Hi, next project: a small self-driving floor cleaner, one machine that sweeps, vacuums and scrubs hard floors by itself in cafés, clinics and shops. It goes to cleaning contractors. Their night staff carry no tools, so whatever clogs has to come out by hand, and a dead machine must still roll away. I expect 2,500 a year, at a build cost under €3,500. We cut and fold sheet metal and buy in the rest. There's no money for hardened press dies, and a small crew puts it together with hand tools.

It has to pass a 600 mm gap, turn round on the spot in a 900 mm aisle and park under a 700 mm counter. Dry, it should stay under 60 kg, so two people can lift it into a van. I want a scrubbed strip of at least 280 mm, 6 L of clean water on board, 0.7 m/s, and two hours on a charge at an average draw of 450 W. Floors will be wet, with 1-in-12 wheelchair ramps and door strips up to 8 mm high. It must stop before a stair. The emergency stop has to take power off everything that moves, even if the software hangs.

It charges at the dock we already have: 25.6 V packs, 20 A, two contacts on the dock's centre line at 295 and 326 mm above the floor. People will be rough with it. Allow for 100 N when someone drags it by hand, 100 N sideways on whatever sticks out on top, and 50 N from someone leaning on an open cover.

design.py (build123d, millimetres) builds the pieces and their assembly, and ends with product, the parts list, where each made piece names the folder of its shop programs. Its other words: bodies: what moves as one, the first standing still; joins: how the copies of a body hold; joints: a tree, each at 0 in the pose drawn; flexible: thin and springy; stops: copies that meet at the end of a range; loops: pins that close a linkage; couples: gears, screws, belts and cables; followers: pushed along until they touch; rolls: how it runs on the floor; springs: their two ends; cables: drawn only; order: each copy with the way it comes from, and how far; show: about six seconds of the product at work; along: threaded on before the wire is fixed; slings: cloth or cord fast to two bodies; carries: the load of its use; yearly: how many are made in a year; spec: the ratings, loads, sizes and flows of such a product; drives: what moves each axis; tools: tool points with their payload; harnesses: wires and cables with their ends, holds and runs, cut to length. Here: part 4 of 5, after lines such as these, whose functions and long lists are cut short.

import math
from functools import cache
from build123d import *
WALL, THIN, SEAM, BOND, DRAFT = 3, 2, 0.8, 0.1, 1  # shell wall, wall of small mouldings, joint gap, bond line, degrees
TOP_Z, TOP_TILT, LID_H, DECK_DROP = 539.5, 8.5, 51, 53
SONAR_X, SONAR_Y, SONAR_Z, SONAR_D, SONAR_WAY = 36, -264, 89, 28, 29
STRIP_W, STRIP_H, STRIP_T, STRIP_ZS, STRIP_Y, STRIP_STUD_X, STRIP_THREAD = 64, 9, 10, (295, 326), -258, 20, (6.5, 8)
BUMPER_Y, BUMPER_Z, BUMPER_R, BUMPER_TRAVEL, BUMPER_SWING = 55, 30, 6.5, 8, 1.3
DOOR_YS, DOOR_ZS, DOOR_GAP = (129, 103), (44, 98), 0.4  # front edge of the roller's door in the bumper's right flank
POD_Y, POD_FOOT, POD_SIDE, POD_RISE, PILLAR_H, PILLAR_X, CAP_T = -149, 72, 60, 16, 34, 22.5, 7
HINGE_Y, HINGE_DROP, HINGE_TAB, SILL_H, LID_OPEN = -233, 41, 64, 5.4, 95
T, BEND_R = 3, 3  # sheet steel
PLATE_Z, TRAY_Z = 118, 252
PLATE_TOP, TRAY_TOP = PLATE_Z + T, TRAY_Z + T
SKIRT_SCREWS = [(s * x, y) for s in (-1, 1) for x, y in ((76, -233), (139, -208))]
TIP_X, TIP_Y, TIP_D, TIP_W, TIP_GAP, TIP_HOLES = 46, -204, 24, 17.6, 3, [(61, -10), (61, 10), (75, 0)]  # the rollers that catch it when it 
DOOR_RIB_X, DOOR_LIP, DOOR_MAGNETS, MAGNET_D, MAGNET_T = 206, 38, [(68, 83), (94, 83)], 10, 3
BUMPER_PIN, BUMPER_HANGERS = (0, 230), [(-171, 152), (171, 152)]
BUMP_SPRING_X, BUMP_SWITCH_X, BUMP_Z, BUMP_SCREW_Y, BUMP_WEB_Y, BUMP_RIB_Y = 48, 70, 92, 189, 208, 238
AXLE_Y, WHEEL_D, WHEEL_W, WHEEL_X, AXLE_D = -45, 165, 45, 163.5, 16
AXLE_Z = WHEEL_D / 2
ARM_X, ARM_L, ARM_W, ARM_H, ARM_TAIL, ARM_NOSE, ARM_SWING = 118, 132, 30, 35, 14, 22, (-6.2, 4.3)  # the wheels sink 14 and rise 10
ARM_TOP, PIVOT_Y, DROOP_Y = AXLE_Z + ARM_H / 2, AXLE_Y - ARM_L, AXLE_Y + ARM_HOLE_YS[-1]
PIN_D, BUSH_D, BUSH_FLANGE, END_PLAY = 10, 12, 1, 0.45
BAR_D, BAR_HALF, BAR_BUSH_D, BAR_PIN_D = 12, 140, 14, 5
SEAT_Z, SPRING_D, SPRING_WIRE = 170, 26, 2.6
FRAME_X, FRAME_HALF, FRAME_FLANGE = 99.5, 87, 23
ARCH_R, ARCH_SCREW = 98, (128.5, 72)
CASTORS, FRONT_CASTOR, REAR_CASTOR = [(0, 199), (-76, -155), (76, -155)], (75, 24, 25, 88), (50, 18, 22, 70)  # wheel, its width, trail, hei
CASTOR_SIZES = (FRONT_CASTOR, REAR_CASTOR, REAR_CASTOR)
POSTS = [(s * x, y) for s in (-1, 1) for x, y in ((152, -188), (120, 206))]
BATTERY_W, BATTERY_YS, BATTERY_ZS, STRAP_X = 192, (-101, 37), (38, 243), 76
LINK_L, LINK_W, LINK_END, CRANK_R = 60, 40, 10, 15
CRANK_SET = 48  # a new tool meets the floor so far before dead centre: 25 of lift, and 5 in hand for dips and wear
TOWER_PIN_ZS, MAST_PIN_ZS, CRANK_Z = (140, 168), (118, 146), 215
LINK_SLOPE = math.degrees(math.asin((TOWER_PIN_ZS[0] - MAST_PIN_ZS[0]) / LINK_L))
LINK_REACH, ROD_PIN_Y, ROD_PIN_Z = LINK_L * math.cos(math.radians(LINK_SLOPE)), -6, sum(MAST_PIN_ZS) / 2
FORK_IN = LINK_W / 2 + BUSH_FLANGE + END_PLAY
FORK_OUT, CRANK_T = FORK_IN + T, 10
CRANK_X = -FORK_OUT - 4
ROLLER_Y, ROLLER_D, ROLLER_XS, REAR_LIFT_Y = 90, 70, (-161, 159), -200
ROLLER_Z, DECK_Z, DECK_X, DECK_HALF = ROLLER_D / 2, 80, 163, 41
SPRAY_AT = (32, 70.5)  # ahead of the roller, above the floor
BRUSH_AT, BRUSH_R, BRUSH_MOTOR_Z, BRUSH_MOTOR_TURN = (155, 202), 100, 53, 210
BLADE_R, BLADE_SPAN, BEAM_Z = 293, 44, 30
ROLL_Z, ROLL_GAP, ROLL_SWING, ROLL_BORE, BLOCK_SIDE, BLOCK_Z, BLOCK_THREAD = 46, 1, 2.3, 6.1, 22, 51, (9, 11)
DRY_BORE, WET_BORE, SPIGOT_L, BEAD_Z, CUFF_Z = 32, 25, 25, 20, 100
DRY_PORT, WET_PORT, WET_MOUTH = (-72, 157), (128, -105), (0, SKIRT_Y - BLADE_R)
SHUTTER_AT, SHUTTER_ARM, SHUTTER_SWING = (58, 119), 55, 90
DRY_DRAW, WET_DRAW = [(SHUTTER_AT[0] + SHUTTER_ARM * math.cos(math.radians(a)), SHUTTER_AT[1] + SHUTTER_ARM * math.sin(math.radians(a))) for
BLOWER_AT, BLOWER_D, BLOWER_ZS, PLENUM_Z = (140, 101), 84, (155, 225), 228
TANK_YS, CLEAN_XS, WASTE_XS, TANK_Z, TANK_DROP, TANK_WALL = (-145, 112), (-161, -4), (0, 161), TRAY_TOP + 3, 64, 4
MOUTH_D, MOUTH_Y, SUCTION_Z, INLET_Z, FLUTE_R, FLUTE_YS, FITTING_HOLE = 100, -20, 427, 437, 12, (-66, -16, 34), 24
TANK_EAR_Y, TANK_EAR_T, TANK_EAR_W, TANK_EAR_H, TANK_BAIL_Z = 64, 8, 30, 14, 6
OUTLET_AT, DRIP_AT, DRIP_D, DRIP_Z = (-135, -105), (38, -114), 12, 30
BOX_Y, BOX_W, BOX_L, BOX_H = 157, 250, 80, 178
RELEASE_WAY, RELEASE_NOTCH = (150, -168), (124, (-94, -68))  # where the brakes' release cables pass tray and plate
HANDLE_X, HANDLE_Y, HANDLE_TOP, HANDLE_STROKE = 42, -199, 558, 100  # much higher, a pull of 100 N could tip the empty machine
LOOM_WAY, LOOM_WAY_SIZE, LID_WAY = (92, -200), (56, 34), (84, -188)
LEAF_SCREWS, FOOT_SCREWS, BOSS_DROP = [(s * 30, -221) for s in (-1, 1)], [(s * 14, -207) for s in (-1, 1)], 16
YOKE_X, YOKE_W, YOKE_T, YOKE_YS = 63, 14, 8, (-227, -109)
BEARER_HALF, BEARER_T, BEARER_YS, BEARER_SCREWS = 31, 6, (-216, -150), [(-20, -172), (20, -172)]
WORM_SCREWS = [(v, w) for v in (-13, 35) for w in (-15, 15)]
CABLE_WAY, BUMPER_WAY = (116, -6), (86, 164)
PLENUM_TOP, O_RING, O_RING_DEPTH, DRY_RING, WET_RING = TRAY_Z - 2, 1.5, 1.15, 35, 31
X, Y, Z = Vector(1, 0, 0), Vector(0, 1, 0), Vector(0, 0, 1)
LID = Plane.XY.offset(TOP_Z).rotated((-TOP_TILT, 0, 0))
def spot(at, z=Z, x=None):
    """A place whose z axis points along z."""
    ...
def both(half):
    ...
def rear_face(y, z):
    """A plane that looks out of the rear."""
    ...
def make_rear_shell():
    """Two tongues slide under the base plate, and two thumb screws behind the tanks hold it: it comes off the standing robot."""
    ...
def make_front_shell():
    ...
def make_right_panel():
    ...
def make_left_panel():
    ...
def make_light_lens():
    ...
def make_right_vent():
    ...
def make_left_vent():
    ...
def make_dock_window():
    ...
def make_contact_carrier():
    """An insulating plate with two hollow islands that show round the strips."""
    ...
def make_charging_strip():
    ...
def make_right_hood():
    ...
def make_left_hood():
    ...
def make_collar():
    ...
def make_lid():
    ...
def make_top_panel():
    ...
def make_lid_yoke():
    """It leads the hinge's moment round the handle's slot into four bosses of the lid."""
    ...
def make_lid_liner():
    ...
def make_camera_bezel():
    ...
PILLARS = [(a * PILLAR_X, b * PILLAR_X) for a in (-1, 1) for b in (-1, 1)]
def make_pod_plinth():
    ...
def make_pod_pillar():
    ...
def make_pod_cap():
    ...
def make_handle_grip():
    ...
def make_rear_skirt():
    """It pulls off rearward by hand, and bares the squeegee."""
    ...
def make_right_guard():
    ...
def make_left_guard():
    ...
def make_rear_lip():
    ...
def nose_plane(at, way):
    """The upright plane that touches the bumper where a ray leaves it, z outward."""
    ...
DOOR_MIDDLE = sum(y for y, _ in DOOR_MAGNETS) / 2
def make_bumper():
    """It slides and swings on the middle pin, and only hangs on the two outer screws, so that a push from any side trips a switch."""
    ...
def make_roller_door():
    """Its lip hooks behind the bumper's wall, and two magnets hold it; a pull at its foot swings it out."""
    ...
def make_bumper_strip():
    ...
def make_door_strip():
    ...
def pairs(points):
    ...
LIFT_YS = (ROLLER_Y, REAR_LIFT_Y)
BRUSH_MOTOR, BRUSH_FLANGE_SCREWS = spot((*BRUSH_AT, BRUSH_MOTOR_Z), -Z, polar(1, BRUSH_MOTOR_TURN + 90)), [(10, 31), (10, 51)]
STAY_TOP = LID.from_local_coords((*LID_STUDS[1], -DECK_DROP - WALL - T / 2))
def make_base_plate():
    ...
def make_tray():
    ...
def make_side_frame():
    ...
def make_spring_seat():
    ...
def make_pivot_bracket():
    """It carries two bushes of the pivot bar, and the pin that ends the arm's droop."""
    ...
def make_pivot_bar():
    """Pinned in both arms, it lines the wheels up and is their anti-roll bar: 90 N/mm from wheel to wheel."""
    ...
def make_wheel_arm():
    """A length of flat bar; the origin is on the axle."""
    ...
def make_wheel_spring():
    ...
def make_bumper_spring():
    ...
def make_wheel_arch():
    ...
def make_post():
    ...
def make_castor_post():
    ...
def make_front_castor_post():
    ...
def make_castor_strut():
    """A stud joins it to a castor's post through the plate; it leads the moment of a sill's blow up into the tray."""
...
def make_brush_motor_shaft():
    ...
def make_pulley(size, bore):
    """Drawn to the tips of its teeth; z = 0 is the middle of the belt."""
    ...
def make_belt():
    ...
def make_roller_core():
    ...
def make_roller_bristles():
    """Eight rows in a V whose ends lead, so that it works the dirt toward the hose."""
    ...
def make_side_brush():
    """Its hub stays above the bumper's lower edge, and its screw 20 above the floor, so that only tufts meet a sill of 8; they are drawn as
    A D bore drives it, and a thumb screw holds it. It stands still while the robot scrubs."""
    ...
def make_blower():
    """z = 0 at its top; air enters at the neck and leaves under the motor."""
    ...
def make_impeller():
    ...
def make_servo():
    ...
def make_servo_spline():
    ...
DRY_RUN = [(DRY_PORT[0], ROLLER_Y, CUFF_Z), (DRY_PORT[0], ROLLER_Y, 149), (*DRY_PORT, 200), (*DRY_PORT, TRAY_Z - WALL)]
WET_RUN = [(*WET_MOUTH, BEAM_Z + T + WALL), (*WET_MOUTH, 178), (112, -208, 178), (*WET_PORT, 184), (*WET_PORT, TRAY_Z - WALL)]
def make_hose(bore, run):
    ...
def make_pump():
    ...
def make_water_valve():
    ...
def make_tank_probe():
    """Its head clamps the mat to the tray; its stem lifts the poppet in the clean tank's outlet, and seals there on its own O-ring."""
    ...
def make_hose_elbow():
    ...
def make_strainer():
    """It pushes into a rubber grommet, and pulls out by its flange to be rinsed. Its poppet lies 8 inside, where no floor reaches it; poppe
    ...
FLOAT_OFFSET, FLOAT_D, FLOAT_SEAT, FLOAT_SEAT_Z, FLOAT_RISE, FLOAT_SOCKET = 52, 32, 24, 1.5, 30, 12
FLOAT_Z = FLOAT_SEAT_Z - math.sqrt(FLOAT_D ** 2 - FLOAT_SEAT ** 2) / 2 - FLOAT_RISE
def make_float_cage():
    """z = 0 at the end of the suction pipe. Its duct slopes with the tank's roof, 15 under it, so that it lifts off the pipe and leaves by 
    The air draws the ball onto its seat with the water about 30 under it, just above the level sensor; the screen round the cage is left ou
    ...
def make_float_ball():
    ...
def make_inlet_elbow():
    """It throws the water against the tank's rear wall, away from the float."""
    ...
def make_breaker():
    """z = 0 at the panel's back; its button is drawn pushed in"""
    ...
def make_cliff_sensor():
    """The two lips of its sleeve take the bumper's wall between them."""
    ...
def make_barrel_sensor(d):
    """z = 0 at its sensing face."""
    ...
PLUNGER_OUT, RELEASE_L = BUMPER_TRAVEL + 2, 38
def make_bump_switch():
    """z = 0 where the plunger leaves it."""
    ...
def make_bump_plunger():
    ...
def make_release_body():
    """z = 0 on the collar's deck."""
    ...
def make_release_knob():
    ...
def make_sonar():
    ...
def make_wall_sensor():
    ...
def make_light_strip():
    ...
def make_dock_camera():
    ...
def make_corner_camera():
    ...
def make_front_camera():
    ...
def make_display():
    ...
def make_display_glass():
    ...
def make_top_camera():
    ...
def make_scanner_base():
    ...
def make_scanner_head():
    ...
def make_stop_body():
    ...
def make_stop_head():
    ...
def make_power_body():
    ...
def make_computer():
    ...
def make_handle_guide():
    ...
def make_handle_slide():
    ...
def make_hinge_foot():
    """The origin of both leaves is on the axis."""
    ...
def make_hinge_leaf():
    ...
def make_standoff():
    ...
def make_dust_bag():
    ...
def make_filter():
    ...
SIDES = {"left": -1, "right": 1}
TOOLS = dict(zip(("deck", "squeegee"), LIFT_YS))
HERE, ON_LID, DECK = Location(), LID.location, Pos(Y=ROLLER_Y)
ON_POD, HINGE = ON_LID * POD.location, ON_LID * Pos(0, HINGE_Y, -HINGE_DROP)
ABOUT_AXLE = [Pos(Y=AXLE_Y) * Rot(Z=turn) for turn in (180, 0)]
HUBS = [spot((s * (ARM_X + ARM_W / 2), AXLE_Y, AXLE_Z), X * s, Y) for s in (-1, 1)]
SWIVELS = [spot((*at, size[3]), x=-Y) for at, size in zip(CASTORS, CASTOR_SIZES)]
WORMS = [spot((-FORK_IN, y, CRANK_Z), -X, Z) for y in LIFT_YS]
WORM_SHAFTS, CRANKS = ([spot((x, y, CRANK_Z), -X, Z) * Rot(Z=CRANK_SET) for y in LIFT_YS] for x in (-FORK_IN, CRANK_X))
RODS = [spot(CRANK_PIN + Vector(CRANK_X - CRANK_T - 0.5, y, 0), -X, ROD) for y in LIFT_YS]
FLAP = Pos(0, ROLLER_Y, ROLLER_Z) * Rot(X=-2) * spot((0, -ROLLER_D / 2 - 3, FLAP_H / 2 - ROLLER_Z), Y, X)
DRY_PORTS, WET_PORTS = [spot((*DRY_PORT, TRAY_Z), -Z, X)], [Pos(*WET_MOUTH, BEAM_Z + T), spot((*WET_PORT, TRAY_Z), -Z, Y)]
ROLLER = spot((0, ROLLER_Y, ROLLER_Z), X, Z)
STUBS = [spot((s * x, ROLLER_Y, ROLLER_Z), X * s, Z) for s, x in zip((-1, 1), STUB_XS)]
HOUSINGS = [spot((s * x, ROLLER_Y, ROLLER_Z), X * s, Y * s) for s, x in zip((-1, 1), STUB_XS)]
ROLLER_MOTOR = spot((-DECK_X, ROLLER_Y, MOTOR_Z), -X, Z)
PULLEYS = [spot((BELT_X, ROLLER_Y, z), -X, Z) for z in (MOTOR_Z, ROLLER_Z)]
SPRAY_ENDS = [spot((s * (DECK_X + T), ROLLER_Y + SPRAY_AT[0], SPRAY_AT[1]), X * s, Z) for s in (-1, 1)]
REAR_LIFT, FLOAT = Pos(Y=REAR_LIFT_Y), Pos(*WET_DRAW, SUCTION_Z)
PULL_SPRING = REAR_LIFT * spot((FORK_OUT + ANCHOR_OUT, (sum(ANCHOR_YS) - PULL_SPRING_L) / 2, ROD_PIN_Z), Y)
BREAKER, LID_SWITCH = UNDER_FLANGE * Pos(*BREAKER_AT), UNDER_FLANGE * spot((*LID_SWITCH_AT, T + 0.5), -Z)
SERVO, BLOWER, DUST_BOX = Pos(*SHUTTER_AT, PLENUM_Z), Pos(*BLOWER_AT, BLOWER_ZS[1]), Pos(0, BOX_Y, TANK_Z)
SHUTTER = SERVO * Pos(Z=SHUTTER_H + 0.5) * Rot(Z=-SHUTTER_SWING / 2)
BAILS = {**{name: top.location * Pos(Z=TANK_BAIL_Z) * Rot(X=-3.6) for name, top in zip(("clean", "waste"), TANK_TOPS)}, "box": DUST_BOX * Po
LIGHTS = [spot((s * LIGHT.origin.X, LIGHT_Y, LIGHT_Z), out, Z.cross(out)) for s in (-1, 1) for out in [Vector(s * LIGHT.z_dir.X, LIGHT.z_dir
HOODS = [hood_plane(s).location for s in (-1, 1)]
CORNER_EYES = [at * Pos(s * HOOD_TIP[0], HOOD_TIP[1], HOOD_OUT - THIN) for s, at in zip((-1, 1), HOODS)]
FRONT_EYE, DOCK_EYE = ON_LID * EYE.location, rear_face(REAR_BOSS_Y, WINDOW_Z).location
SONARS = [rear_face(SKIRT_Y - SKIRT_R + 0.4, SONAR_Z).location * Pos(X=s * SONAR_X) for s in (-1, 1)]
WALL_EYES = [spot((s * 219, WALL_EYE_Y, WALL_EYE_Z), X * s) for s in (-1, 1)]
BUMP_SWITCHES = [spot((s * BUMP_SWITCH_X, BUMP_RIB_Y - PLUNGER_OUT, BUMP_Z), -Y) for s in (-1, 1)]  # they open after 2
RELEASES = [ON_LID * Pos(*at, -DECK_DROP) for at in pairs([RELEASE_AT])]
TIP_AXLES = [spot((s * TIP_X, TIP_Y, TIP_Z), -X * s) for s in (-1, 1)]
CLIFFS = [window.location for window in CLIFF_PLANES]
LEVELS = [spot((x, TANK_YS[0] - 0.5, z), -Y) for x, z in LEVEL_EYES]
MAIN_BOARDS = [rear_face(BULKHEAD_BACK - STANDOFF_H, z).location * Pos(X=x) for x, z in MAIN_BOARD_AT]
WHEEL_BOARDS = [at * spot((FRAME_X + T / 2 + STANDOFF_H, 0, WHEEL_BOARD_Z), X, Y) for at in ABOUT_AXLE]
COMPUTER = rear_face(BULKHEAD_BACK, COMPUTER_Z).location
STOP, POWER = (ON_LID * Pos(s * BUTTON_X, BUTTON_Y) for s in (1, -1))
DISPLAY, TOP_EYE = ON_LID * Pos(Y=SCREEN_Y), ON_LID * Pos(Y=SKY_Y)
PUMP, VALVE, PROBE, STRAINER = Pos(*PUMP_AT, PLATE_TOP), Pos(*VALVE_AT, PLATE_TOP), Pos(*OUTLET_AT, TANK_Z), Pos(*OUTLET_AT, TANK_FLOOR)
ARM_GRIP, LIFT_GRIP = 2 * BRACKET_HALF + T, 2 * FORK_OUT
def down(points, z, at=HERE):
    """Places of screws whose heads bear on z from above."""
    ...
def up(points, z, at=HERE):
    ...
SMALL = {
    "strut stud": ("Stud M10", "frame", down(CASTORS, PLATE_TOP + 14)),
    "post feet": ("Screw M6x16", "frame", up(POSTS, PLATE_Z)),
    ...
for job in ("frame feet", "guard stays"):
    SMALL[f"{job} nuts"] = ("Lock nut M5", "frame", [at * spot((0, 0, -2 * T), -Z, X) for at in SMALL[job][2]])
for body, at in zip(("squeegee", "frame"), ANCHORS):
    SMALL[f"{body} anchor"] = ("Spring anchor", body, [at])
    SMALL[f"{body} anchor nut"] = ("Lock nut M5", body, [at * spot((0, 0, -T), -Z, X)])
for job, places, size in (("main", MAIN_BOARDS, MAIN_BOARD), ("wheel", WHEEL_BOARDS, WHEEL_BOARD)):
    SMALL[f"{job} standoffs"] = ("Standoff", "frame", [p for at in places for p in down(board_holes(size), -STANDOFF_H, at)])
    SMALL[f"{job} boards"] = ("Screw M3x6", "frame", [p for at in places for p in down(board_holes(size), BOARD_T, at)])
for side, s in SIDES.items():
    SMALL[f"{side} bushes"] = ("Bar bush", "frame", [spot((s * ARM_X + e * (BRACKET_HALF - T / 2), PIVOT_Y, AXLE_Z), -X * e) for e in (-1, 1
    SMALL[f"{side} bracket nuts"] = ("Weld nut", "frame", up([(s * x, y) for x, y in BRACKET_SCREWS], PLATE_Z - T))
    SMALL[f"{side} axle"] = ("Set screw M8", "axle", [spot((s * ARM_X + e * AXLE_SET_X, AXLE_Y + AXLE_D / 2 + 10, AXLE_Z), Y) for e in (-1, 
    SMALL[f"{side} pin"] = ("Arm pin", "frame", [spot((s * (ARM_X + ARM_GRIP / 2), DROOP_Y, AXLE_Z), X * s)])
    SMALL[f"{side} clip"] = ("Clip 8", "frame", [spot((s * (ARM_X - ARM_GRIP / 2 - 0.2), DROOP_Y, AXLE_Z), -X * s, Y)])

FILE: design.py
for (tool, y), worm, crank in zip(TOOLS.items(), WORMS, CRANKS):
    for link, z0, z1 in zip(("lower", "upper"), MAST_PIN_ZS, TOWER_PIN_ZS):
        SMALL[f"{tool} {link} bushes"] = ("Bush", f"{tool} {link} link", [spot((e * LINK_W / 2, y + v, z), X * e) for v, z in ((0, z0), (LINK_REACH, z1)) for e in (-1, 1)])
    for end, body, v, zs in (("tower", "frame", LINK_REACH, TOWER_PIN_ZS), ("mast", tool, 0, MAST_PIN_ZS)):
        SMALL[f"{tool} {end} pins"] = ("Lift pin", body, [spot((-FORK_OUT, y + v, z), -X) for z in zs])
        SMALL[f"{tool} {end} clips"] = ("Clip 8", body, [spot((FORK_OUT + 0.2, y + v, z), X, -Y if v else Y) for z in zs])
    SMALL[f"{tool} worm"] = ("Screw M4x8", "frame", down([(w, v) for v, w in WORM_SCREWS], T, worm))
    SMALL[f"{tool} crank"] = ("Set screw M5", f"{tool} crank", [crank * spot((15, 0, CRANK_T / 2), X)])
    SMALL[f"{tool} crank pin"] = ("Short shoulder screw", f"{tool} crank", [crank * Pos(-CRANK_R, 0, CRANK_T)])
    SMALL[f"{tool} spacer"] = ("Spacer", tool, [spot((-FORK_OUT, y + ROD_PIN_Y, ROD_PIN_Z), -X)])
    SMALL[f"{tool} rod pin"] = ("Long shoulder screw", tool, [spot((-FORK_OUT, y + ROD_PIN_Y, ROD_PIN_Z), -X)])
    SMALL[f"{tool} rod nut"] = ("Lock nut M5", tool, [spot((-FORK_IN, y + ROD_PIN_Y, ROD_PIN_Z), X, Y)])
# Mounts for cable ties: what each is stuck to, and its place, with y along the loom
TIES = {"tray ties": {}, "frame ties": {}, "lid ties": {}}
for n, (side, s) in enumerate(SIDES.items(), 1):
    for name, x, y, along in (("cross power", 45, -229, X), ("cross signal", 32, -244, X), ("corner", 133, -208, Y + X * s), ("rear power", 112, -158, Y + X * s), ("rear signal", 136, -160, Y + X * s),
                              ("mid power", 160, -95, Y), ("mid signal", 178, -82, Y), ("fore power", 152, 5, Y), ("fore signal", 178, 48, Y), ("nose", 166, 152, Y * 2 - X * s)):
        TIES["tray ties"][f"{side} {name}"] = ("Tray-1", spot((s * x, y, TRAY_Z), -Z, Z.cross(along)))
    TIES["frame ties"][f"{side} hub"] = (f"Side frame-{n}", spot((s * (FRAME_X + T / 2), 2, 160), X * s, Y))
    TIES["frame ties"][f"{side} chin"] = ("Base plate-1", spot((s * 138, 144, PLATE_Z), -Z, Y))
    TIES["frame ties"][f"{side} brow"] = ("Base plate-1", spot((s * 97, 192, PLATE_Z), -Z, X))
    TIES["frame ties"][f"{side} tail"] = ("Base plate-1", spot((s * 60, -243, PLATE_TOP), Z, Y))
    TIES["lid ties"][f"{side} lid"] = ("Lid yoke-1", ON_LID * spot((s * YOKE_X, -168, -BOSS_DROP - YOKE_T), -Z, X))
for name, x, y, across in (("buttons", 0, -106, Y), ("screen", 66, -70, X), ("pod", -26, -76, X)):
    TIES["lid ties"][name] = ("Lid-1", ON_LID * spot((x, y, -2 * WALL), -Z, across))
TIES["tray ties"]["battery"] = ("Tray-1", spot((-52, -160, TRAY_Z), -Z, X))
TIES["frame ties"]["hose"] = ("Wheel arch-1", spot((-WHEEL_X - 18, AXLE_Y, AXLE_Z + ARCH_R), Z, X))
for job, ties in TIES.items():
    SMALL[job] = ("Tie mount", "lid" if job == "lid ties" else "frame", [at for _, at in ties.values()])


def copies(piece, places):
    return [at * piece for at in places]


def small(name, piece):
    return copies(piece, [at for kind, _, places in SMALL.values() if kind == name for at in places])


if __name__ == "__main__":
    assembly = Compound(children=[
        Pos(Z=PLATE_Z) * make_base_plate(),  # Base plate-1
        Pos(Z=TRAY_Z) * make_tray(),  # Tray-1
        *copies(make_side_frame(), ABOUT_AXLE),  # Side frame
        *copies(make_spring_seat(), ABOUT_AXLE),  # Spring seat
        *copies(make_pivot_bracket(), down(pairs([(ARM_X, PIVOT_Y)]), AXLE_Z)),  # Pivot bracket
        spot((0, PIVOT_Y, AXLE_Z), X, Z) * make_pivot_bar(),  # Pivot bar-1
        *copies(make_wheel_arm(), down(pairs([(ARM_X, AXLE_Y)]), AXLE_Z)),  # Wheel arm
        *copies(make_wheel_spring(), down(pairs([(ARM_X, AXLE_Y)]), ARM_TOP)),  # Wheel spring
        *copies(make_wheel_arch(), [at * Pos(WHEEL_X, 0, PLATE_TOP) for at in ABOUT_AXLE]),  # Wheel arch
        *copies(make_post(), down(POSTS, PLATE_TOP)),  # Post
        SWIVELS[0] * make_front_castor_post(),  # Front castor post-1
        *copies(make_castor_post(), SWIVELS[1:]),  # Castor post
        *copies(make_castor_strut(), down(CASTORS, PLATE_TOP)),  # Castor strut
        *copies(make_tip_leg(), [Pos(Y=TIP_Y) * Rot(Z=turn) for turn in (180, 0)]),  # Tip leg
        HERE * make_left_guard_stay(),  # Left guard stay-1
        HERE * make_right_guard_stay(),  # Right guard stay-1
        *copies(make_sonar_bracket(), down(pairs([(SONAR_X, 0)]), 0)),  # Sonar bracket
        *copies(make_skirt_stud(), up(SKIRT_SCREWS, PLATE_Z)),  # Skirt stud
        *copies(make_battery_strap(), down(pairs([(STRAP_X, 0)]), 0)),  # Battery strap
        Pos(0, sum(BATTERY_YS) / 2, BATTERY_ZS[1]) * make_battery_pad(),  # Battery pad-1
        HERE * make_bulkhead(),  # Bulkhead-1
        ON_LID * Pos(Z=-DECK_DROP - WALL - T - BEARER_T) * make_hinge_bearer(),  # Hinge bearer-1
        *copies(make_collar_stay(), down(pairs([(STAY_TOP.X, 0)]), 0)),  # Collar stay
        *copies(make_bumper_bracket(), down(pairs([((BUMP_SPRING_X + BUMP_SWITCH_X) / 2, 0)]), 0)),  # Bumper bracket
        *copies(make_bumper_spring(), [spot((s * BUMP_SPRING_X, BUMP_WEB_Y, BUMP_Z), Y) for s in (-1, 1)]),  # Bumper spring
        *copies(make_lift_tower(), [Pos(Y=y) for y in LIFT_YS]),  # Lift tower
        *copies(make_lift_link(), [Pos(0, y, z) * Rot(X=LINK_SLOPE) for y in LIFT_YS for z in MAST_PIN_ZS]),  # Lift link
        *copies(make_deck_cheek(), [DECK * Rot(Z=turn) for turn in (180, 0)]),  # Deck cheek
        *copies(make_squeegee_cheek(), [spot((x, REAR_LIFT_Y, 0), X, Y) for x in (-FORK_OUT, FORK_IN)]),  # Squeegee cheek
        REAR_LIFT * make_roll_block(),  # Roll block-1
        PULL_SPRING * make_squeegee_spring(),  # Squeegee spring-1
        *copies(make_lift_crank(), CRANKS),  # Lift crank
        *copies(make_lift_rod(), RODS),  # Lift rod
        DECK * make_deck_carrier(),  # Deck carrier-1
        DECK * spot((DECK_X + T, 0, 0), X, Y) * make_idler_plate(),  # Idler plate-1
        DECK * make_motor_bracket(),  # Motor bracket-1
        DECK * make_brush_hood(),  # Brush hood-1
        FLAP * make_hood_flap(),  # Hood flap-1
        HOUSINGS[0] * make_belt_guard(),  # Belt guard-1
        DECK * Pos(0, *SPRAY_AT) * make_spray_bar(),  # Spray bar-1
        *copies(make_bearing_housing(), HOUSINGS),  # Bearing housing
        STUBS[0] * make_drive_stub(),  # Drive stub-1
        STUBS[1] * make_idler_stub(),  # Idler stub-1
        BRUSH_MOTOR * make_brush_bracket(),  # Brush bracket-1
        Pos(Z=BEAM_Z) * make_squeegee_beam(),  # Squeegee beam-1
        REAR_LIFT * make_beam_clevis(),  # Beam clevis-1
        HERE * make_squeegee_blade(),  # Squeegee blade-1
        *copies(make_blade_clamp(), [spot((0, 0, BEAM_Z - WALL), -Z, -X), Pos(Z=BEAM_Z - WALL - T)]),  # Blade clamp
        DRY_PORTS[0] * make_dry_port(),  # Dry port-1
        *copies(make_wet_port(), WET_PORTS),  # Wet port
        HERE * make_plenum(),  # Plenum-1
        Pos(Z=TRAY_Z - 3) * make_plenum_gasket(),  # Plenum gasket-1
        SHUTTER * make_shutter(),  # Shutter-1
        SHUTTER * Pos(X=SHUTTER_ARM) * make_shutter_seal(),  # Shutter seal-1
        Pos(*BLOWER_AT, PLATE_TOP) * make_muffler(),  # Muffler-1
        Pos(*BLOWER_AT, PLATE_TOP) * make_muffler_liner(),  # Muffler liner-1
        BLOWER * make_blower_gasket(),  # Blower gasket-1
        HERE * make_clean_tank(),  # Clean tank-1
        HERE * make_waste_tank(),  # Waste tank-1
        *copies(make_tank_ear(), [at for top in TANK_TOPS for at in down(pairs([(TANK_EAR_Y, 0)]), 0, top.location)]),  # Tank ear
        *copies(make_tank_cap(), [spot(tank_mouth(xs), LID.z_dir, X) for xs in (CLEAN_XS, WASTE_XS)]),  # Tank cap
        *copies(make_tank_bail(), [BAILS["clean"], BAILS["waste"]]),  # Tank bail
        BAILS["box"] * make_box_bail(),  # Box bail-1
        Pos(*WET_DRAW) * make_suction_pipe(),  # Suction pipe-1
        Pos(*WET_PORT) * make_inlet_pipe(),  # Inlet pipe-1
        Pos(Z=TRAY_TOP) * make_tank_mat(),  # Tank mat-1
        Pos(*DRIP_AT) * make_drip_tube(),  # Drip tube-1
        DUST_BOX * make_dust_box(),  # Dust box-1
        DUST_BOX * Pos(Z=BOX_H - 0.8) * make_cover_gasket(),  # Cover gasket-1
        DUST_BOX * Pos(Z=BOX_H + 2.2) * make_dust_cover(),  # Dust cover-1
        MAIN_BOARDS[0] * make_power_board(),  # Power board-1
        MAIN_BOARDS[1] * make_control_board(),  # Control board-1
        *copies(make_wheel_board(), WHEEL_BOARDS),  # Wheel board
        HERE * make_rear_shell(),  # Rear shell-1
        HERE * make_front_shell(),  # Front shell-1
        HERE * make_left_panel(),  # Left panel-1
        HERE * make_right_panel(),  # Right panel-1
        *copies(make_light_lens(), LIGHTS),  # Light lens
        HERE * make_left_vent(),  # Left vent-1
        HERE * make_right_vent(),  # Right vent-1
        HERE * make_dock_window(),  # Dock window-1
        HERE * make_contact_carrier(),  # Contact carrier-1
        *copies(make_charging_strip(), [rear_face(STRIP_Y, z).location for z in STRIP_ZS]),  # Charging strip
        HOODS[0] * make_left_hood(),  # Left hood-1
        HOODS[1] * make_right_hood(),  # Right hood-1
        ON_LID * make_collar(),  # Collar-1
        ON_LID * make_lid(),  # Lid-1
        ON_LID * make_top_panel(),  # Top panel-1
        ON_LID * Pos(Z=-BOSS_DROP - YOKE_T) * make_lid_yoke(),  # Lid yoke-1
        ON_LID * make_lid_liner(),  # Lid liner-1
        ON_LID * make_camera_bezel(),  # Camera bezel-1
        ON_LID * make_pod_plinth(),  # Pod plinth-1
        *copies(make_pod_pillar(), down(PILLARS, 0, ON_POD)),  # Pod pillar
        ON_POD * Pos(Z=PILLAR_H) * make_pod_cap(),  # Pod cap-1
        Pos(0, HANDLE_Y, HANDLE_TOP) * make_handle_grip(),  # Handle grip-1
        HERE * make_rear_skirt(),  # Rear skirt-1
        HERE * make_left_guard(),  # Left guard-1
        HERE * make_right_guard(),  # Right guard-1
        HERE * make_rear_lip(),  # Rear lip-1
        HERE * make_bumper(),  # Bumper-1
        HERE * make_bumper_strip(),  # Bumper strip-1
        HERE * make_roller_door(),  # Roller door-1
        HERE * make_door_strip(),  # Door strip-1
        *copies(make_hub_stator(), HUBS),  # Hub stator
        *copies(make_hub_rotor(), HUBS),  # Hub rotor
        *copies(make_tyre(), HUBS),  # Tyre
        SWIVELS[0] * make_castor_head(),  # Front castor head-1
        SWIVELS[0] * make_castor_fork(FRONT_CASTOR),  # Front castor fork-1
        SWIVELS[0] * make_castor_wheel(FRONT_CASTOR),  # Front castor wheel-1
        *copies(make_castor_head(), SWIVELS[1:]),  # Castor head
        *copies(make_castor_fork(REAR_CASTOR), SWIVELS[1:]),  # Castor fork
        *copies(make_castor_wheel(REAR_CASTOR), SWIVELS[1:]),  # Castor wheel
        *copies(stepped([(TIP_D, 0.2, 0.2 + TIP_W)], 6.2), TIP_AXLES),  # Tip roller
        *copies(stepped([(18, ARM_TOP + 10 - SEAT_Z, 0), (5, 0, 5)]), down(pairs([(ARM_X, AXLE_Y)]), SEAT_Z)),  # Bump buffer
        *copies(stepped([(16, *both(ARM_W / 2 + BUSH_FLANGE))], PIN_D), [spot((x, DROOP_Y, AXLE_Z), X) for x in both(ARM_X)]),  # Droop buffer
        HERE * make_battery(),  # Battery-1
        *copies(make_worm_motor(), WORMS),  # Worm motor
        *copies(make_d_shaft(8, 28.9, 15, 12), WORM_SHAFTS),  # Worm shaft
        ROLLER_MOTOR * make_roller_motor(),  # Roller motor-1
        ROLLER_MOTOR * make_d_shaft(8, 24.9, 31, 22),  # Roller motor shaft-1
        PULLEYS[0] * make_pulley(0, 8),  # Motor pulley-1
        PULLEYS[1] * make_pulley(1, 8),  # Roller pulley-1
        PULLEYS[1] * make_belt(),  # Belt-1
        *copies(stepped([(12.5, 0, BEARING[2])], BEARING[0]), STUBS),  # Bearing inner
        *copies(stepped([(BEARING[1], 0, BEARING[2])], 12.6), STUBS),  # Bearing outer
        ROLLER * make_roller_core(),  # Roller core-1
        ROLLER * make_roller_bristles(),  # Roller bristles-1
        BRUSH_MOTOR * make_brush_motor(),  # Brush motor-1
        BRUSH_MOTOR * make_brush_motor_shaft(),  # Brush motor shaft-1
        Pos(*BRUSH_AT) * Rot(Z=BRUSH_MOTOR_TURN + 90) * make_side_brush(),  # Side brush-1
        BLOWER * make_blower(),  # Blower-1
        BLOWER * make_impeller(),  # Impeller-1
        SERVO * make_servo(),  # Servo-1
        SERVO * make_servo_spline(),  # Servo spline-1
        HERE * make_hose(DRY_BORE, DRY_RUN),  # Dry hose-1
        HERE * make_hose(WET_BORE, WET_RUN),  # Wet hose-1
        DUST_BOX * make_dust_bag(),  # Dust bag-1
        DUST_BOX * Pos(*BOX_SOCKETS[1], WALL) * make_filter(),  # Filter-1
        PUMP * make_pump(),  # Pump-1
        VALVE * make_water_valve(),  # Water valve-1
        PROBE * make_tank_probe(),  # Tank probe-1
        Pos(*OUTLET_AT, TRAY_Z - 3) * make_nut(16, 20, 3),  # Probe nut-1
        STRAINER * make_strainer(),  # Strainer-1
        STRAINER * stepped([(27, -0.5, 0), (FITTING_HOLE + 0.5, 0, 5), (25.5, 5, 7)], 19.5),  # Tank grommet-1
        FLOAT * make_float_cage(),  # Float cage-1
        FLOAT * Pos(0, -FLOAT_OFFSET, FLOAT_Z) * make_float_ball(),  # Float ball-1
        spot((*WET_PORT, INLET_Z), x=-X - Y) * make_inlet_elbow(),  # Inlet elbow-1
        SPRAY_ENDS[0] * make_hose_elbow(),  # Hose elbow-1
        SPRAY_ENDS[1] * stepped([(8, -10, 0), (13, 0, 4)]),  # Spray plug-1
        *copies(make_bump_switch(), BUMP_SWITCHES),  # Bump switch
        *copies(make_bump_plunger(), BUMP_SWITCHES),  # Bump plunger
        LID_SWITCH * make_barrel_sensor(8),  # Lid switch-1
        *copies(make_cliff_sensor(), CLIFFS),  # Cliff sensor
        *copies(make_barrel_sensor(12), LEVELS),  # Level sensor
        *copies(make_sonar(), SONARS),  # Sonar
        *copies(make_wall_sensor(), WALL_EYES),  # Wall sensor
        *copies(make_light_strip(), LIGHTS),  # Light strip
        DOCK_EYE * make_dock_camera(),  # Dock camera-1
        *copies(make_corner_camera(), CORNER_EYES),  # Corner camera
        FRONT_EYE * make_front_camera(),  # Front camera-1
        TOP_EYE * make_top_camera(),  # Top camera-1
        DISPLAY * make_display(),  # Display-1
        DISPLAY * make_display_glass(),  # Display glass-1
        ON_POD * make_scanner_base(),  # Scanner base-1
        ON_POD * make_scanner_head(),  # Scanner head-1
        STOP * make_stop_body(),  # Stop body-1

        STOP * make_stop_head(),  # Stop head-1
        STOP * Pos(Z=-2 * WALL - 3) * make_nut(16, 20, 3),  # Stop nut-1
        POWER * make_power_body(),  # Power body-1
        POWER * stepped([(16, -4.5, 1.3)]),  # Power key-1
        POWER * Pos(Z=-2 * WALL - 3) * make_nut(19, 23, 3),  # Power nut-1
        BREAKER * make_breaker(),  # Breaker-1
        BREAKER * Pos(Z=T) * make_nut(10, 14, 2.5),  # Breaker nut-1
        *copies(make_release_body(), RELEASES),  # Release body
        *copies(make_release_knob(), RELEASES),  # Release knob
        *copies(make_nut(16, 20, 3), [at * Pos(Z=-WALL - 3) for at in RELEASES]),  # Release nut
        COMPUTER * make_computer(),  # Computer-1
        Pos(Y=HANDLE_Y) * make_handle_guide(),  # Handle guide-1
        Pos(Y=HANDLE_Y) * make_handle_slide(),  # Handle slide-1
        HINGE * make_hinge_foot(),  # Hinge foot-1
        HINGE * make_hinge_leaf(),  # Hinge leaf-1
        *copies(make_grommet(*LOOM_WAY_SIZE, 14), down(pairs([LOOM_WAY]), TRAY_Z)),  # Loom grommet
        *copies(stepped([(26, -1.5, 0), (22, 0, T), (26, T, T + 1.5)], 18), down(pairs([CABLE_WAY, BUMPER_WAY]), PLATE_Z)),  # Cable grommet
        *copies(stepped([(16, -2, 0), (12, 0, T), (16, T, T + 2)], 8), down(pairs([RELEASE_WAY]), TRAY_Z)),  # Small grommet
        *small("Screw M6x16", make_button_screw(6, 16)),  # Screw M6x16
        *small("Screw M5x6", make_button_screw(5, 6)),  # Screw M5x6
        *small("Screw M5x14", make_button_screw(5, 14)),  # Screw M5x14
        *small("Screw M4x6", make_button_screw(4, 6)),  # Screw M4x6
        *small("Screw M4x8", make_button_screw(4, 8)),  # Screw M4x8
        *small("Screw M4x10", make_button_screw(4, 10)),  # Screw M4x10
        *small("Screw M4x16", make_button_screw(4, 16)),  # Screw M4x16
        *small("Screw M3x6", make_button_screw(3, 6)),  # Screw M3x6
        *small("Screw M3x12", make_button_screw(3, 12)),  # Screw M3x12
        *small("Flange screw M4x6", make_flange_screw(6)),  # Flange screw M4x6
        *small("Flange screw M4x8", make_flange_screw(8)),  # Flange screw M4x8
        *small("Thumb screw", stepped([(4, -8, 0), (8, 0, 6), (16, 6, 9.5)])),  # Thumb screw
        *small("Magnet", stepped([(MAGNET_D, 0, MAGNET_T)])),  # Magnet
        *small("Stud M10", stepped([(10, -30, 0)])),  # Stud M10
        *small("Pillar screw", stepped([(2.5, -40, 0), (4.5, 0, 2.5)])),  # Pillar screw
        *small("Tapping screw 9", make_tapping_screw(9.5)),  # Tapping screw 9
        *small("Tapping screw 13", make_tapping_screw(13)),  # Tapping screw 13
        *small("Set screw M4", stepped([(4, -5, 0)])),  # Set screw M4
        *small("Set screw M5", stepped([(5, -12, 0)])),  # Set screw M5
        *small("Set screw M8", stepped([(8, -12, 0)])),  # Set screw M8
        *small("Insert", stepped([(5, -8, 0)], 4)),  # Insert
        *small("Nut M8", make_nut(8, 13, 4)),  # Nut M8
        *small("Nut M12", make_nut(12, 18, 6)),  # Nut M12
        *small("Weld nut", make_weld_nut()),  # Weld nut
        *small("Lock nut M5", make_lock_nut(5, 8, 4.7, 6.2)),  # Lock nut M5
        *small("O-ring 35", make_o_ring(DRY_RING)),  # O-ring 35
        *small("O-ring 31", make_o_ring(WET_RING)),  # O-ring 31
        *small("Contact sleeve", stepped([(6, 0, WALL)], 4.2)),  # Contact sleeve
        *small("Cross pin", stepped([(3, 0, 18)])),  # Cross pin
        *small("Clip 6", make_e_clip(6, 0.7)),  # Clip 6
        *small("Clip 8", make_e_clip(8, 1)),  # Clip 8
        *small("Short shoulder screw", make_shoulder_screw(4)),  # Short shoulder screw
        *small("Long shoulder screw", make_shoulder_screw(18)),  # Long shoulder screw
        *small("Hanger screw", make_shoulder_screw(4, 16, 3)),  # Hanger screw
        *small("Spring anchor", make_spring_anchor()),  # Spring anchor
        *small("Squeegee pin", make_roll_pin()),  # Squeegee pin
        *small("R-clip", make_r_clip()),  # R-clip
        *small("Ball stud", make_ball_stud()),  # Ball stud
        *small("Catch grommet", stepped([(11, -2 * THIN, -THIN), (9, -THIN, 0), (13, 0, THIN)], 5.6)),  # Catch grommet
        *small("Bar pin", stepped([(BAR_PIN_D, 0, ARM_H)])),  # Bar pin
        *small("Bar bush", stepped([(BAR_BUSH_D + 0.06, -T, 0), (20, 0, BUSH_FLANGE)], BAR_D + 0.08)),  # Bar bush
        *small("Spacer", stepped([(10, 0, 14)], 6.2)),  # Spacer
        *small("Spring peg", make_button_screw(8, 16)),  # Spring peg
        *small("Standoff", make_standoff()),  # Standoff
        *small("Bush", stepped([(BUSH_D + 0.06, -9, 0), (18, 0, BUSH_FLANGE)], PIN_D + 0.06)),  # Bush
        *small("Arm pin", make_clevis_pin(ARM_GRIP)),  # Arm pin
        *small("Lift pin", make_clevis_pin(LIFT_GRIP)),  # Lift pin
        *small("Tie mount", make_tie_mount()),  # Tie mount
    ])


# ---------------------------------------------------------------- the product
LIME, BLACK, GREY = "#c3e000 paint", "#141416 plastic", "#66707e plastic"
STEEL, BAR_STEEL, STAINLESS, ALLOY = "mild steel S235", "free-cutting steel 11SMnPb30", "stainless steel 304", "aluminium 6061-T6"
HUB_MOTOR = ("brushless hub motor wheel 165 x 45, 24 V 150 W, 5 N m rated, 12 N m peak, with siped non-marking natural rubber tyre for wet floors, "
             "sealed bearings, encoder and spring-applied brake 5 N m, 24 V 10 W, with hand release by cable")
BRAKE_RELEASE = "quarter-turn cable control with detents, neck M16 x 1, with its 4 mm Bowden cable"
CASTOR = "low swivel castor with M10 stem, polyurethane wheel 50 mm, 40 kg"
LARGE_CASTOR = "low swivel castor with M10 stem, polyurethane wheel 75 mm, 50 kg"
WORM_MOTOR = "worm gear motor 24 V 10 rpm, 3.5 N m, 58 x 40, shaft 8 mm, with two end switches"
BLDC_MOTOR = "brushless motor 57 mm with driver, 24 V 80 W, 3000 rpm, 0.25 N m"
GEAR_MOTOR = "worm gear motor 24 V 160 rpm, 0.7 N m, 58 x 40, D shaft 8 mm with M4 in its end"
FLOAT_VALVE = "float shut-off for a recovery tank, with ball, screen cage and push-on elbow, socket 31.5 for pipe 32"
PLUNGER_SWITCH = "sealed plunger switch M8 x 1, IP67, 1 NC gold contact, opens after 2 mm, stroke 10 mm"
ROLLER_BRUSH = "roller brush 70 x 320, nylon, V pattern"
FAN = "wet and dry vacuum blower motor with driver, 24 V 300 W, 16 kPa"
AIR_SERVO = "standard servo 5 V, metal gears, 0.9 N m"
SCREEN = "7-inch touch display with speaker and USB hub, USB-C 5 V"
SCANNER = "laser scanner with its motor, 360 degrees, 25 m, 10 turns a second, 5 V"
STOP_BUTTON = "emergency stop button 16 mm, low 30 mm head, twist release, 2 NC"
POWER_BUTTON = "flat stainless power button M19, momentary, 1 NO"
HANDLE = "telescopic twin-tube trolley handle with detents, push to pop up, stroke 100"
TORQUE_HINGE = "torque hinge 6 N m with a stop at 95 degrees"
LIFTED = 180 - CRANK_SET
PULLEY_THREAD = {"male": False, "d": 4, "pitch": 0.7, "from": [9, 0, -9.6], "to": [4, 0, -9.6]}


def made(folder, material, finish):
    return {"folder": folder, "material": material, "finish": finish}


def unit(name, material, finish, grams, **more):
    return {"bought": name, "material": material, "finish": finish, "grams": grams, **more}


def standard(name):
    return {"bought": name, "material": "stainless steel", "finish": "stainless steel"}


def thread(d, pitch, z0, z1):
    return {"male": True, "d": d, "pitch": pitch, "from": [0, 0, z0], "to": [0, 0, z1]}


def tapped(d, pitch, points, z0, z1):
    return [{"male": False, "d": d, "pitch": pitch, "from": [x, y, z0], "to": [x, y, z1]} for x, y in points]


def names(job):
    """The copies that do a job of SMALL."""
    kind, _, places = SMALL[job]
    before = sum(len(SMALL[other][2]) for other in list(SMALL)[:list(SMALL).index(job)] if SMALL[other][0] == kind)
    return [f"{kind}-{before + k + 1}" for k in range(len(places))]


def each(pieces, *numbers):
    return [f"{piece}-{n}" for piece in pieces.split(", ") for n in numbers or (1,)]


def z_of(at):
    return Plane(at).z_dir


def put(what, way=Z, travel=400):
    return {"put": [what] if isinstance(what, str) else what, "from": way, "travel": travel}


def fit(*jobs, travel=40):
    """Steps that bring small parts in along their own axes, and clips from the side."""
    steps = []
    for job in jobs:
        ways = {}
        for name, at in zip(names(job), SMALL[job][2]):
            way = -Plane(at).x_dir if name.startswith("Clip") else z_of(at)
            ways.setdefault(tuple(round(v, 4) for v in way), []).append(name)
        steps += [put(parts, way, travel) for way, parts in ways.items()]
    return steps


def through_mouth(what, middle):
    """Into the waste tank by its mouth, across to the pipe, and down on it."""
    across = TANK_TOPS[1].origin - middle
    return {"put": what, "path": [Z * (FLOAT_SOCKET + 0.5), (across.X, across.Y, 0), Z * 150]}


def bench(name, first, *steps):
    return {"group": name, "steps": [{"put": [first] if isinstance(first, str) else first}, *steps]}


def hinge(name, on, at, axis, span=None, moves=None, **more):
    return {"name": name, "type": "hinge", "on": on, "moves": moves or name, "at": at, "axis": axis, **({"range": span} if span else {}), **more}


def slide(name, on, at, axis, stroke, **more):
    return {"name": name, "type": "slide", "on": on, "moves": name, "at": at, "axis": axis, "range": [0, stroke], **more}


def drive(joint, by, rated, peak, speed, **more):
    return {"joint": joint, "by": by, "rated": rated, "peak": peak, "speed": speed, **more}


BODIES = {
    "frame": ["Base plate-1"],
    "deck": each("Deck carrier, Idler plate, Motor bracket, Brush hood, Hood flap, Belt guard, Spray bar, Hose elbow, Spray plug, Roller motor, Belt") + each("Deck cheek, Bearing housing, Bearing outer", 1, 2),
    "roller": each("Roller core, Roller bristles, Drive stub, Idler stub, Roller pulley") + each("Bearing inner", 1, 2),
    "roller motor": each("Roller motor shaft, Motor pulley"),
    "axle": each("Pivot bar") + each("Wheel arm, Hub stator", 1, 2),
    "squeegee": each("Roll block") + each("Squeegee cheek", 1, 2),
    "squeegee beam": each("Squeegee beam, Beam clevis, Squeegee blade, Wet port") + each("Blade clamp", 1, 2),
    "side brush": each("Brush motor shaft, Side brush"),
    "impeller": each("Impeller"),
    "shutter": each("Shutter, Shutter seal, Servo spline"),
    "float": each("Float ball"),
    "clean bail": each("Tank bail", 1),
    "waste bail": each("Tank bail", 2),
    "box bail": each("Box bail"),
    "bumper": each("Bumper, Bumper strip, Roller door, Door strip") + each("Wall sensor, Cliff sensor", 1, 2),
    "lid": each("Lid, Top panel, Lid yoke, Lid liner, Camera bezel, Front camera, Top camera, Display, Display glass, Pod plinth, Pod cap, Scanner base, Hinge leaf, "
                "Stop body, Stop nut, Power body, Power nut") + each("Pod pillar", 1, 2, 3, 4),
    "scanner": each("Scanner head"),
    "stop button": each("Stop head"),
    "power button": each("Power key"),
    "handle": each("Handle slide, Handle grip"),
}
JOINS = [
    *([a, b, "glue"] for a, b in (("Top panel-1", "Lid-1"), ("Camera bezel-1", "Lid-1"), ("Dock window-1", "Rear shell-1"), ("Rear lip-1", "Rear skirt-1"),
                                  ("Bumper strip-1", "Bumper-1"), ("Door strip-1", "Roller door-1"), ("Battery pad-1", "Battery-1"), ("Tank mat-1", "Tray-1"), ("Cover gasket-1", "Dust cover-1"),
                                  ("Blower gasket-1", "Blower-1"), ("Plenum gasket-1", "Tray-1"), ("Hood flap-1", "Brush hood-1"), ("Shutter seal-1", "Shutter-1"))),
    # Stubs, caps, bag, filter and hoses push on by hand and come off again; the cross pins drive the roller
    *([a, b, "press"] for a, b in (("Shutter-1", "Servo spline-1"), ("Drive stub-1", "Roller core-1"), ("Idler stub-1", "Roller core-1"),
                                   ("Blower-1", "Muffler liner-1"), ("Float cage-1", "Suction pipe-1"), ("Inlet elbow-1", "Inlet pipe-1"),
                                   ("Clean tank-1", "Tank grommet-1"), ("Strainer-1", "Tank grommet-1"), ("Drip tube-1", "Tank mat-1"),
                                   ("Tank cap-1", "Clean tank-1"), ("Tank cap-2", "Waste tank-1"), ("Dust bag-1", "Dust box-1"), ("Filter-1", "Dust box-1"),
                                   ("Dry hose-1", "Dry port-1"), ("Wet hose-1", "Wet port-2"), *zip(names("bar pins"), each("Wheel arm", 1, 2)),
                                   *zip(names("stub pins"), each("Drive stub, Idler stub")))),
    ["R-clip-1", "Squeegee pin-1", "clamp"],
    *(["Rear skirt-1", stud, "snap"] for stud in each("Skirt stud", 2, 4)),
    *([nut, "Base plate-1", "weld"] for nut in names("plate nuts")),
    *([part, "Waste tank-1", "weld"] for part in each("Suction pipe, Inlet pipe") + each("Tank ear", 3, 4)),  # a hot-air bead round each
    *([ear, "Clean tank-1", "weld"] for ear in each("Tank ear", 1, 2)),
    *([magnet, base, "glue"] for job, base in (("rib magnets", "Bumper-1"), ("door magnets", "Roller door-1"), ("lid magnet", "Lid liner-1")) for magnet in names(job)),
    *([a, b, "magnet"] for a, b in zip(names("door magnets"), names("rib magnets"))),
    *([vessel, "Tank mat-1", "rests"] for vessel in each("Clean tank, Waste tank, Dust box")),
    ["Cover gasket-1", "Dust box-1", "rests"],  # the suction draws the cover tight
    *([insert, "Lid-1", "press"] for insert in names("lid inserts")),  # knurled, and melted in
    *([mount, base, "glue"] for job, ties in TIES.items() for mount, (base, _) in zip(names(job), ties.values())),
]
LOOPS, DRIVES, ARM_STEPS, WHEEL_STEPS, SEAT_STEPS, LIFT_STEPS, STUB_STEPS, PANEL_STEPS, BUMPER_STEPS, HOOD_STEPS, TIP_STEPS, SONAR_STEPS, FOLLOWERS, CABLES = ([] for _ in range(14))
JOINTS = [hinge("axle", "frame", (0, PIVOT_Y, AXLE_Z), X, ARM_SWING)]
SPRINGS = [{"copy": "Squeegee spring-1", "from": ["squeegee", PULL_SPRING.position], "to": ["frame", PULL_SPRING.position + Y * PULL_SPRING_L]}]
for n, (side, s) in enumerate(SIDES.items(), 1):
    hand, out = side.title(), X * s
    BODIES[f"{side} wheel"] = each("Hub rotor, Tyre", n)
    JOINTS.append(hinge(f"{side} wheel", "axle", (s * WHEEL_X, AXLE_Y, AXLE_Z), -X))
    DRIVES.append(drive(f"{side} wheel", each("Hub stator, Hub rotor", n), 5, 12, 560, brake=True))  # both brakes hold 121 N; a 6 degree ramp asks 65
    BODIES.update({f"{side} tip roller": each("Tip roller", n), f"{side} plunger": each("Bump plunger", n), f"{side} release": each("Release knob", n)})
    JOINTS += [hinge(f"{side} tip roller", "frame", TIP_AXLES[n - 1].position, X),
               slide(f"{side} plunger", "frame", BUMP_SWITCHES[n - 1].position, -Y, PLUNGER_OUT, holds_by=each("Bump switch, Bump plunger", n)),  # its own spring returns it
               hinge(f"{side} release", "frame", RELEASES[n - 1].position, LID.z_dir, (0, 90), holds_by=each("Release body, Release knob", n), after={"lid": LID_OPEN})]
    FOLLOWERS.append({"joint": f"{side} plunger", "between": [f"Bump plunger-{n}", "Bumper-1"], "toward": -1})
    tray_x, tray_y = RELEASE_WAY
    CABLES.append({"d": 4, "finish": "black plastic", "through": [
        ["frame", (RELEASES[n - 1] * Pos(Z=-RELEASE_L)).position, -LID.z_dir], ["frame", (s * tray_x, tray_y, 380), -Z], ["frame", (s * tray_x, tray_y, TRAY_Z - 25), -Z],
        ["frame", (s * 132, -116, PLATE_Z + 41), (-s * 0.25, 1, -0.6)], ["axle", HUBS[n - 1].position + Vector(s * 4.5, 6 - HUB_LEAD, 8), (s * 0.2, 0, -1)]]})
    TIP_STEPS += [bench(f"{side} tip", f"Tip leg-{n}", put(f"Tip roller-{n}", -out), put(names("tip axles")[n - 1], -out), put(names("tip nuts")[n - 1], out)),
                  {"put": [f"@{side} tip"], "path": [-Z * 40, (0, 20, -20), -Z * 200]}]
    SONAR_STEPS += [bench(f"{side} sonar", f"Sonar bracket-{n}", put(f"Sonar-{n}", -Y)), put(f"@{side} sonar", -Z)]
    SPRINGS += [{"copy": f"Wheel spring-{n}", "from": ["frame", (s * ARM_X, AXLE_Y, SEAT_Z)], "to": ["axle", (s * ARM_X, AXLE_Y, ARM_TOP)]},
                {"copy": f"Bumper spring-{n}", "from": ["frame", (s * BUMP_SPRING_X, BUMP_WEB_Y, BUMP_Z)], "to": ["bumper", (s * BUMP_SPRING_X, BUMP_RIB_Y, BUMP_Z)]}]
    JOINS += [[part, f"Pivot bracket-{n}", how] for job, how in (("bushes", "press"), ("bracket nuts", "weld")) for part in names(f"{side} {job}")]
    JOINS += [[f"{hand} vent-1", f"{hand} panel-1", "glue"], [f"Light lens-{n}", f"{hand} panel-1", "glue"], [f"Light strip-{n}", f"Light lens-{n}", "glue"],
              [f"{hand} hood-1", "Rear shell-1", "glue"], [f"Corner camera-{n}", f"{hand} hood-1", "glue"],
              [f"Sonar-{n}", f"Sonar bracket-{n}", "press"], [f"Wall sensor-{n}", "Bumper-1", "press"]]
    ARM_STEPS += [bench(f"{side} arm", f"Wheel arm-{n}", bench(f"{side} pivot", f"Pivot bracket-{n}", *fit(f"{side} bracket nuts"), *fit(f"{side} bushes", travel=12)),
                        put(f"Droop buffer-{n}", out), put(f"@{side} pivot"), *fit(f"{side} pin", f"{side} clip", travel=60)), put(f"@{side} arm", out)]
    WHEEL_STEPS += [put(each("Hub stator, Hub rotor, Tyre", n), out), *fit(f"{side} axle")]
    SEAT_STEPS += [put(f"Wheel spring-{n}"), bench(f"{side} seat", f"Spring seat-{n}", put(f"Bump buffer-{n}", -Z)), put(f"@{side} seat")]
    STUB_STEPS += [bench(f"{side} stub", each("Drive stub, Idler stub")[n - 1], put(names("stub pins")[n - 1]), put(each("Bearing inner, Bearing outer", n), out),
                         put(names("stub clips")[n - 1], -Z), put(f"Bearing housing-{n}", out)), put(f"@{side} stub", out)]
    inward = -z_of(LIGHTS[n - 1])
    PANEL_STEPS += [bench(f"{side} flank", f"{hand} panel-1", put(f"{hand} vent-1", -out), put(f"Light lens-{n}", inward), put(f"Light strip-{n}", inward)), put(f"@{side} flank", out)]
    HOOD_STEPS += [bench(f"{side} corner", f"{hand} hood-1", put(f"Corner camera-{n}", -z_of(HOODS[n - 1]))), put(f"@{side} corner", z_of(HOODS[n - 1]))]
    BUMPER_STEPS += [bench(f"{side} buffer", f"Bumper bracket-{n}", put(each("Bump switch, Bump plunger", n), Y), put(names("spring pegs")[n - 1], -Y),
                           put([names("switch nuts")[n - 1], f"Bumper spring-{n}"], Y)), put(f"@{side} buffer", -Z)]
CASTOR_PARTS = [each("Front castor head, Front castor fork, Front castor wheel"), *(each("Castor head, Castor fork, Castor wheel", n) for n in (1, 2))]
for name, at, size, (_, fork, wheel) in zip(("front", "rear left", "rear right"), SWIVELS, CASTOR_SIZES, CASTOR_PARTS):
    BODIES[f"{name} swivel"], BODIES[f"{name} castor"] = [fork], [wheel]
    JOINTS += [hinge(f"{name} swivel", "frame", at.position, Z), hinge(f"{name} castor", f"{name} swivel", (at * Pos(castor_axle(*size))).position, -X)]
MAST_STEPS = {"deck": [], "squeegee": [put("Roll block-1", -Z), *fit("roll block", "squeegee anchor", "frame anchor"),
                                       *fit("squeegee anchor nut", "frame anchor nut", travel=15), put("Squeegee spring-1", X)]}
for n, (tool, y) in enumerate(TOOLS.items(), 1):
    links, rod_x = each("Lift link", 2 * n - 1, 2 * n), CRANK_X - CRANK_T - 2
    BODIES[f"{tool} crank"], BODIES[f"{tool} rod"] = each("Worm shaft, Lift crank", n), each("Lift rod", n)
    benches = []
    for height, link, z in zip(("lower", "upper"), links, TOWER_PIN_ZS):
        BODIES[f"{tool} {height} link"] = [link]
        JOINTS.append(hinge(f"{tool} {height} link", "frame", (0, y + LINK_REACH, z), -X))
        JOINS += [[bush, link, "press"] for bush in names(f"{tool} {height} bushes")]
        benches += [bench(f"{tool} {height} link", link, *fit(f"{tool} {height} bushes")), put(f"@{tool} {height} link")]
    JOINTS += [hinge(f"{tool} mast", f"{tool} lower link", (0, y, MAST_PIN_ZS[0]), X, moves=tool),
               hinge(f"{tool} lift", "frame", (CRANK_X, y, CRANK_Z), -X, (-CRANK_SET, LIFTED), moves=f"{tool} crank"),
               hinge(f"{tool} rod", f"{tool} crank", CRANK_PIN + Vector(rod_x, y, 0), X)]
    LOOPS += [{"between": [f"{tool} upper link", tool], "at": (0, y, MAST_PIN_ZS[1]), "axis": X},
              {"between": [f"{tool} rod", tool], "at": (rod_x, y + ROD_PIN_Y, ROD_PIN_Z), "axis": X}]  # the pin leaves the slot's end once the floor carries the tool
    DRIVES.append(drive(f"{tool} lift", each("Worm motor, Worm shaft", n), 3.5, 5, 60, brake=True))  # the worm locks itself
    LIFT_STEPS += [bench(f"{tool} lift", f"Lift tower-{n}", *benches, put(each(f"{tool.title()} cheek", 1, 2), -Y),
                         *fit(f"{tool} tower pins", f"{tool} tower clips", f"{tool} mast pins", f"{tool} mast clips", travel=70),
                         put(each("Worm motor, Worm shaft", n), X), *fit(f"{tool} worm"), put(f"Lift crank-{n}", -X), *fit(f"{tool} crank"),
                         *fit(f"{tool} spacer"), put(f"Lift rod-{n}", -X), *fit(f"{tool} crank pin", f"{tool} rod pin"), *fit(f"{tool} rod nut", travel=15),
                         *MAST_STEPS[tool]), put(f"@{tool} lift")]
for job, (_, body, _) in SMALL.items():
    BODIES[body] += names(job)
JOINTS += [
    hinge("roller motor", "deck", ROLLER_MOTOR.position, -X),
    hinge("roller", "deck", ROLLER.position, -X),
    hinge("side brush", "frame", BRUSH_MOTOR.position, Z),
    hinge("squeegee roll", "squeegee", (0, REAR_LIFT_Y, ROLL_Z), Y, both(ROLL_SWING), "squeegee beam", holds_by="load", after={"squeegee lift": LIFTED}),  # lowered, it lies as the floor does
    slide("float", "frame", FLOAT.position + Vector(0, -FLOAT_OFFSET, FLOAT_Z), Z, FLOAT_RISE, holds_by="load"),
    *(hinge(f"{name} bail", "frame", at.position, Plane(at).x_dir, slack=True, after={"lid": LID_OPEN}) for name, at in BAILS.items()),
    hinge("impeller", "frame", BLOWER.position, Z),
    hinge("shutter", "frame", SERVO.position, Z, (0, SHUTTER_SWING)),
    {"name": "bumper", "type": "turn-slide", "on": "frame", "moves": "bumper", "at": (*BUMPER_PIN, PLATE_Z), "axis": -Y, "about": Z,
     "range": {"slide": (0, BUMPER_TRAVEL), "turn": both(BUMPER_SWING)}, "after": {"bumper.slide": BUMPER_TRAVEL / 2}},
    hinge("lid", "frame", HINGE.position, X, (0, LID_OPEN), holds_by=each("Hinge foot, Hinge leaf")),  # it asks 4.8 N m when level; open, it stands past centre
    hinge("scanner", "lid", ON_POD.position, Z),
    slide("stop button", "lid", STOP.position, -LID.z_dir, 3, holds_by=each("Stop body, Stop head")),
    slide("power button", "lid", POWER.position, -LID.z_dir, 2, holds_by=each("Power body, Power key")),  # its own spring returns it
    slide("handle", "frame", (0, HANDLE_Y, HANDLE_TOP), Z, HANDLE_STROKE, holds_by=each("Handle guide, Handle slide")),
]
DRIVES += [
    drive("roller motor", each("Roller motor, Roller motor shaft"), 0.25, 0.6, 18000),
    drive("side brush", each("Brush motor, Brush motor shaft"), 0.7, 1.4, 960),
    drive("impeller", each("Blower, Impeller"), 0.06, 0.1, 240000),
    drive("shutter", each("Servo, Servo spline"), 0.3, 0.9, 300),
    drive("scanner", each("Scanner base, Scanner head"), 0.002, 0.005, 3600),
]
OVER, UNDER = LID.z_dir, -LID.z_dir
DOOR_HINGE = nose_plane((0, DOOR_MIDDLE, DOOR_ZS[1]), X)
ORDER = [
    {"put": ["Base plate-1"]}, *fit("plate nuts"),
    put(each("Cable grommet", 1, 2, 3, 4)), put(each("Side frame", 1, 2)), *fit("frame feet", "frame feet nuts"),
    bench("axle", "Pivot bar-1", *ARM_STEPS, put(names("bar pins"), -Z), *WHEEL_STEPS), put("@axle", -Z), *fit("brackets"),
    *SEAT_STEPS, *fit("seats", travel=10),
    put(each("Front castor post") + each("Castor post", 1, 2), -Z), *fit("strut stud"), put(each("Castor strut", 1, 2, 3)),
    put(each("Left guard stay, Right guard stay"), -Z), *fit("guard stays", "guard stays nuts"),
    put(each("Post", 1, 2, 3, 4)), *fit("post feet"),
    *LIFT_STEPS, *fit("towers"), *SONAR_STEPS, *fit("sonar brackets"), put(CASTOR_PARTS[0], -Z),
    put("Battery-1", -Z), put(each("Battery strap", 1, 2), -Z), *fit("straps"), put("Battery pad-1"),
    bench("deck", "Deck carrier-1", bench("hood", "Brush hood-1", put("Hood flap-1", Y, 30)), put("@hood", -Z), *fit("hood"), put("Spray bar-1", Y), put("Hose elbow-1", -X), put("Spray plug-1", X),
          *STUB_STEPS[:2], *fit("drive housing"), put(each("Roller core, Roller bristles"), X), put("Idler plate-1", X), *fit("idler plate"), *STUB_STEPS[2:], *fit("idler housing"),
          bench("roller drive", "Motor bracket-1", put(each("Roller motor, Roller motor shaft"), X), *fit("roller motor")), put("@roller drive"), *fit("motor foot"),
          put(each("Motor pulley, Roller pulley"), -X), *fit("motor pulley", "roller pulley", travel=20),
          {"put": ["Belt-1"], "in_place": "wound"},  # the endless belt goes on with the pulleys
          put("Belt guard-1", -X), *fit("belt guard")),
    put("@deck", -Z), *fit("deck mast"),
    put(each("Wheel arch", 1, 2) + each("Muffler, Pump, Water valve")), *fit("on the plate"),
    put("Muffler liner-1"), put(each("Blower, Impeller")), put("Blower gasket-1"),
    *fit("frame ties", travel=20),
    bench("brush drive", "Brush bracket-1", {"put": each("Brush motor, Brush motor shaft"), "path": [Z * 22, -Plane(BRUSH_MOTOR).x_dir * 100]}, *fit("brush motor")),
    put("@brush drive", -Z), *fit("brush bracket"),
    *fit("wheel standoffs"), put("Wheel board-1", -X), put("Wheel board-2", X), *fit("wheel boards"),
    bench("tray", "Tray-1", put(each("Loom grommet, Small grommet", 1, 2)), *fit("tray ties", "dry ring", "wet ring"), put(["Plenum gasket-1", "Dry port-1", "Wet port-2"], -Z),
          bench("air valve", "Plenum-1", put(each("Servo, Servo spline"), -Z), *fit("servo"), put("Shutter-1"), *fit("shutter"), put("Shutter seal-1")),
          put("@air valve", -Z), *fit("under the tray", "plenum"), put(each("Dry hose, Wet hose"), -Z)),
    put("@tray"), *fit("post tops", "frame tops"),
    put(["Bulkhead-1", "Collar stay-1", "Collar stay-2"]), *fit("uprights", "main standoffs"),
    put(each("Level sensor", 1, 2), -Y), *fit("level nuts"), put(each("Power board, Control board, Computer"), -Y), *fit("main boards", "computer"),
    put(each("Breaker, Lid switch"), UNDER, 25), put("Breaker nut-1", OVER), *fit("lid switch nut", "breaker"),
    put(each("Handle guide, Handle slide"), -Y), *fit("handle foot"),
    put("Hinge bearer-1", -LID.y_dir), *fit("bearer"),
    put("Tank mat-1"), put("Tank probe-1"), put("Probe nut-1", -Z, 20), put("Drip tube-1", -Z),
    put("Left guard-1", -X), put("Right guard-1", X), *fit("guard ledges", "guard walls"), put(each("Skirt stud", 1, 2, 3, 4), -Z), *fit("skirt studs"),
    *PANEL_STEPS, put("Front shell-1", Y), *fit("lower lugs"), *fit("upper lugs", travel=300),
    bench("bumper", "Bumper-1", put("Bumper strip-1", -Z), put("Wall sensor-1", -X), put("Wall sensor-2", X), *fit("rib magnets"),
          *(put(f"Cliff sensor-{n}", z_of(at)) for n, at in enumerate(CLIFFS, 1))),
    {"put": ["@bumper"], "path": [-Z * 10, Y * 300]}, *fit("bumper pin", "bumper hangers"),
    *BUMPER_STEPS, *fit("bumper brackets"),
    bench("collar", "Collar-1", *(put(each("Release body, Release knob", n), OVER) for n in (1, 2)), put(each("Release nut", 1, 2), UNDER)), put("@collar"), *fit("collar", "lid studs"),
    bench("clean tank", "Clean tank-1", put("Tank grommet-1", -Z), put("Strainer-1", -Z), put(each("Tank ear", 1, 2), OVER), put("Tank bail-1", OVER), put("Tank cap-1", OVER)), put("@clean tank"),
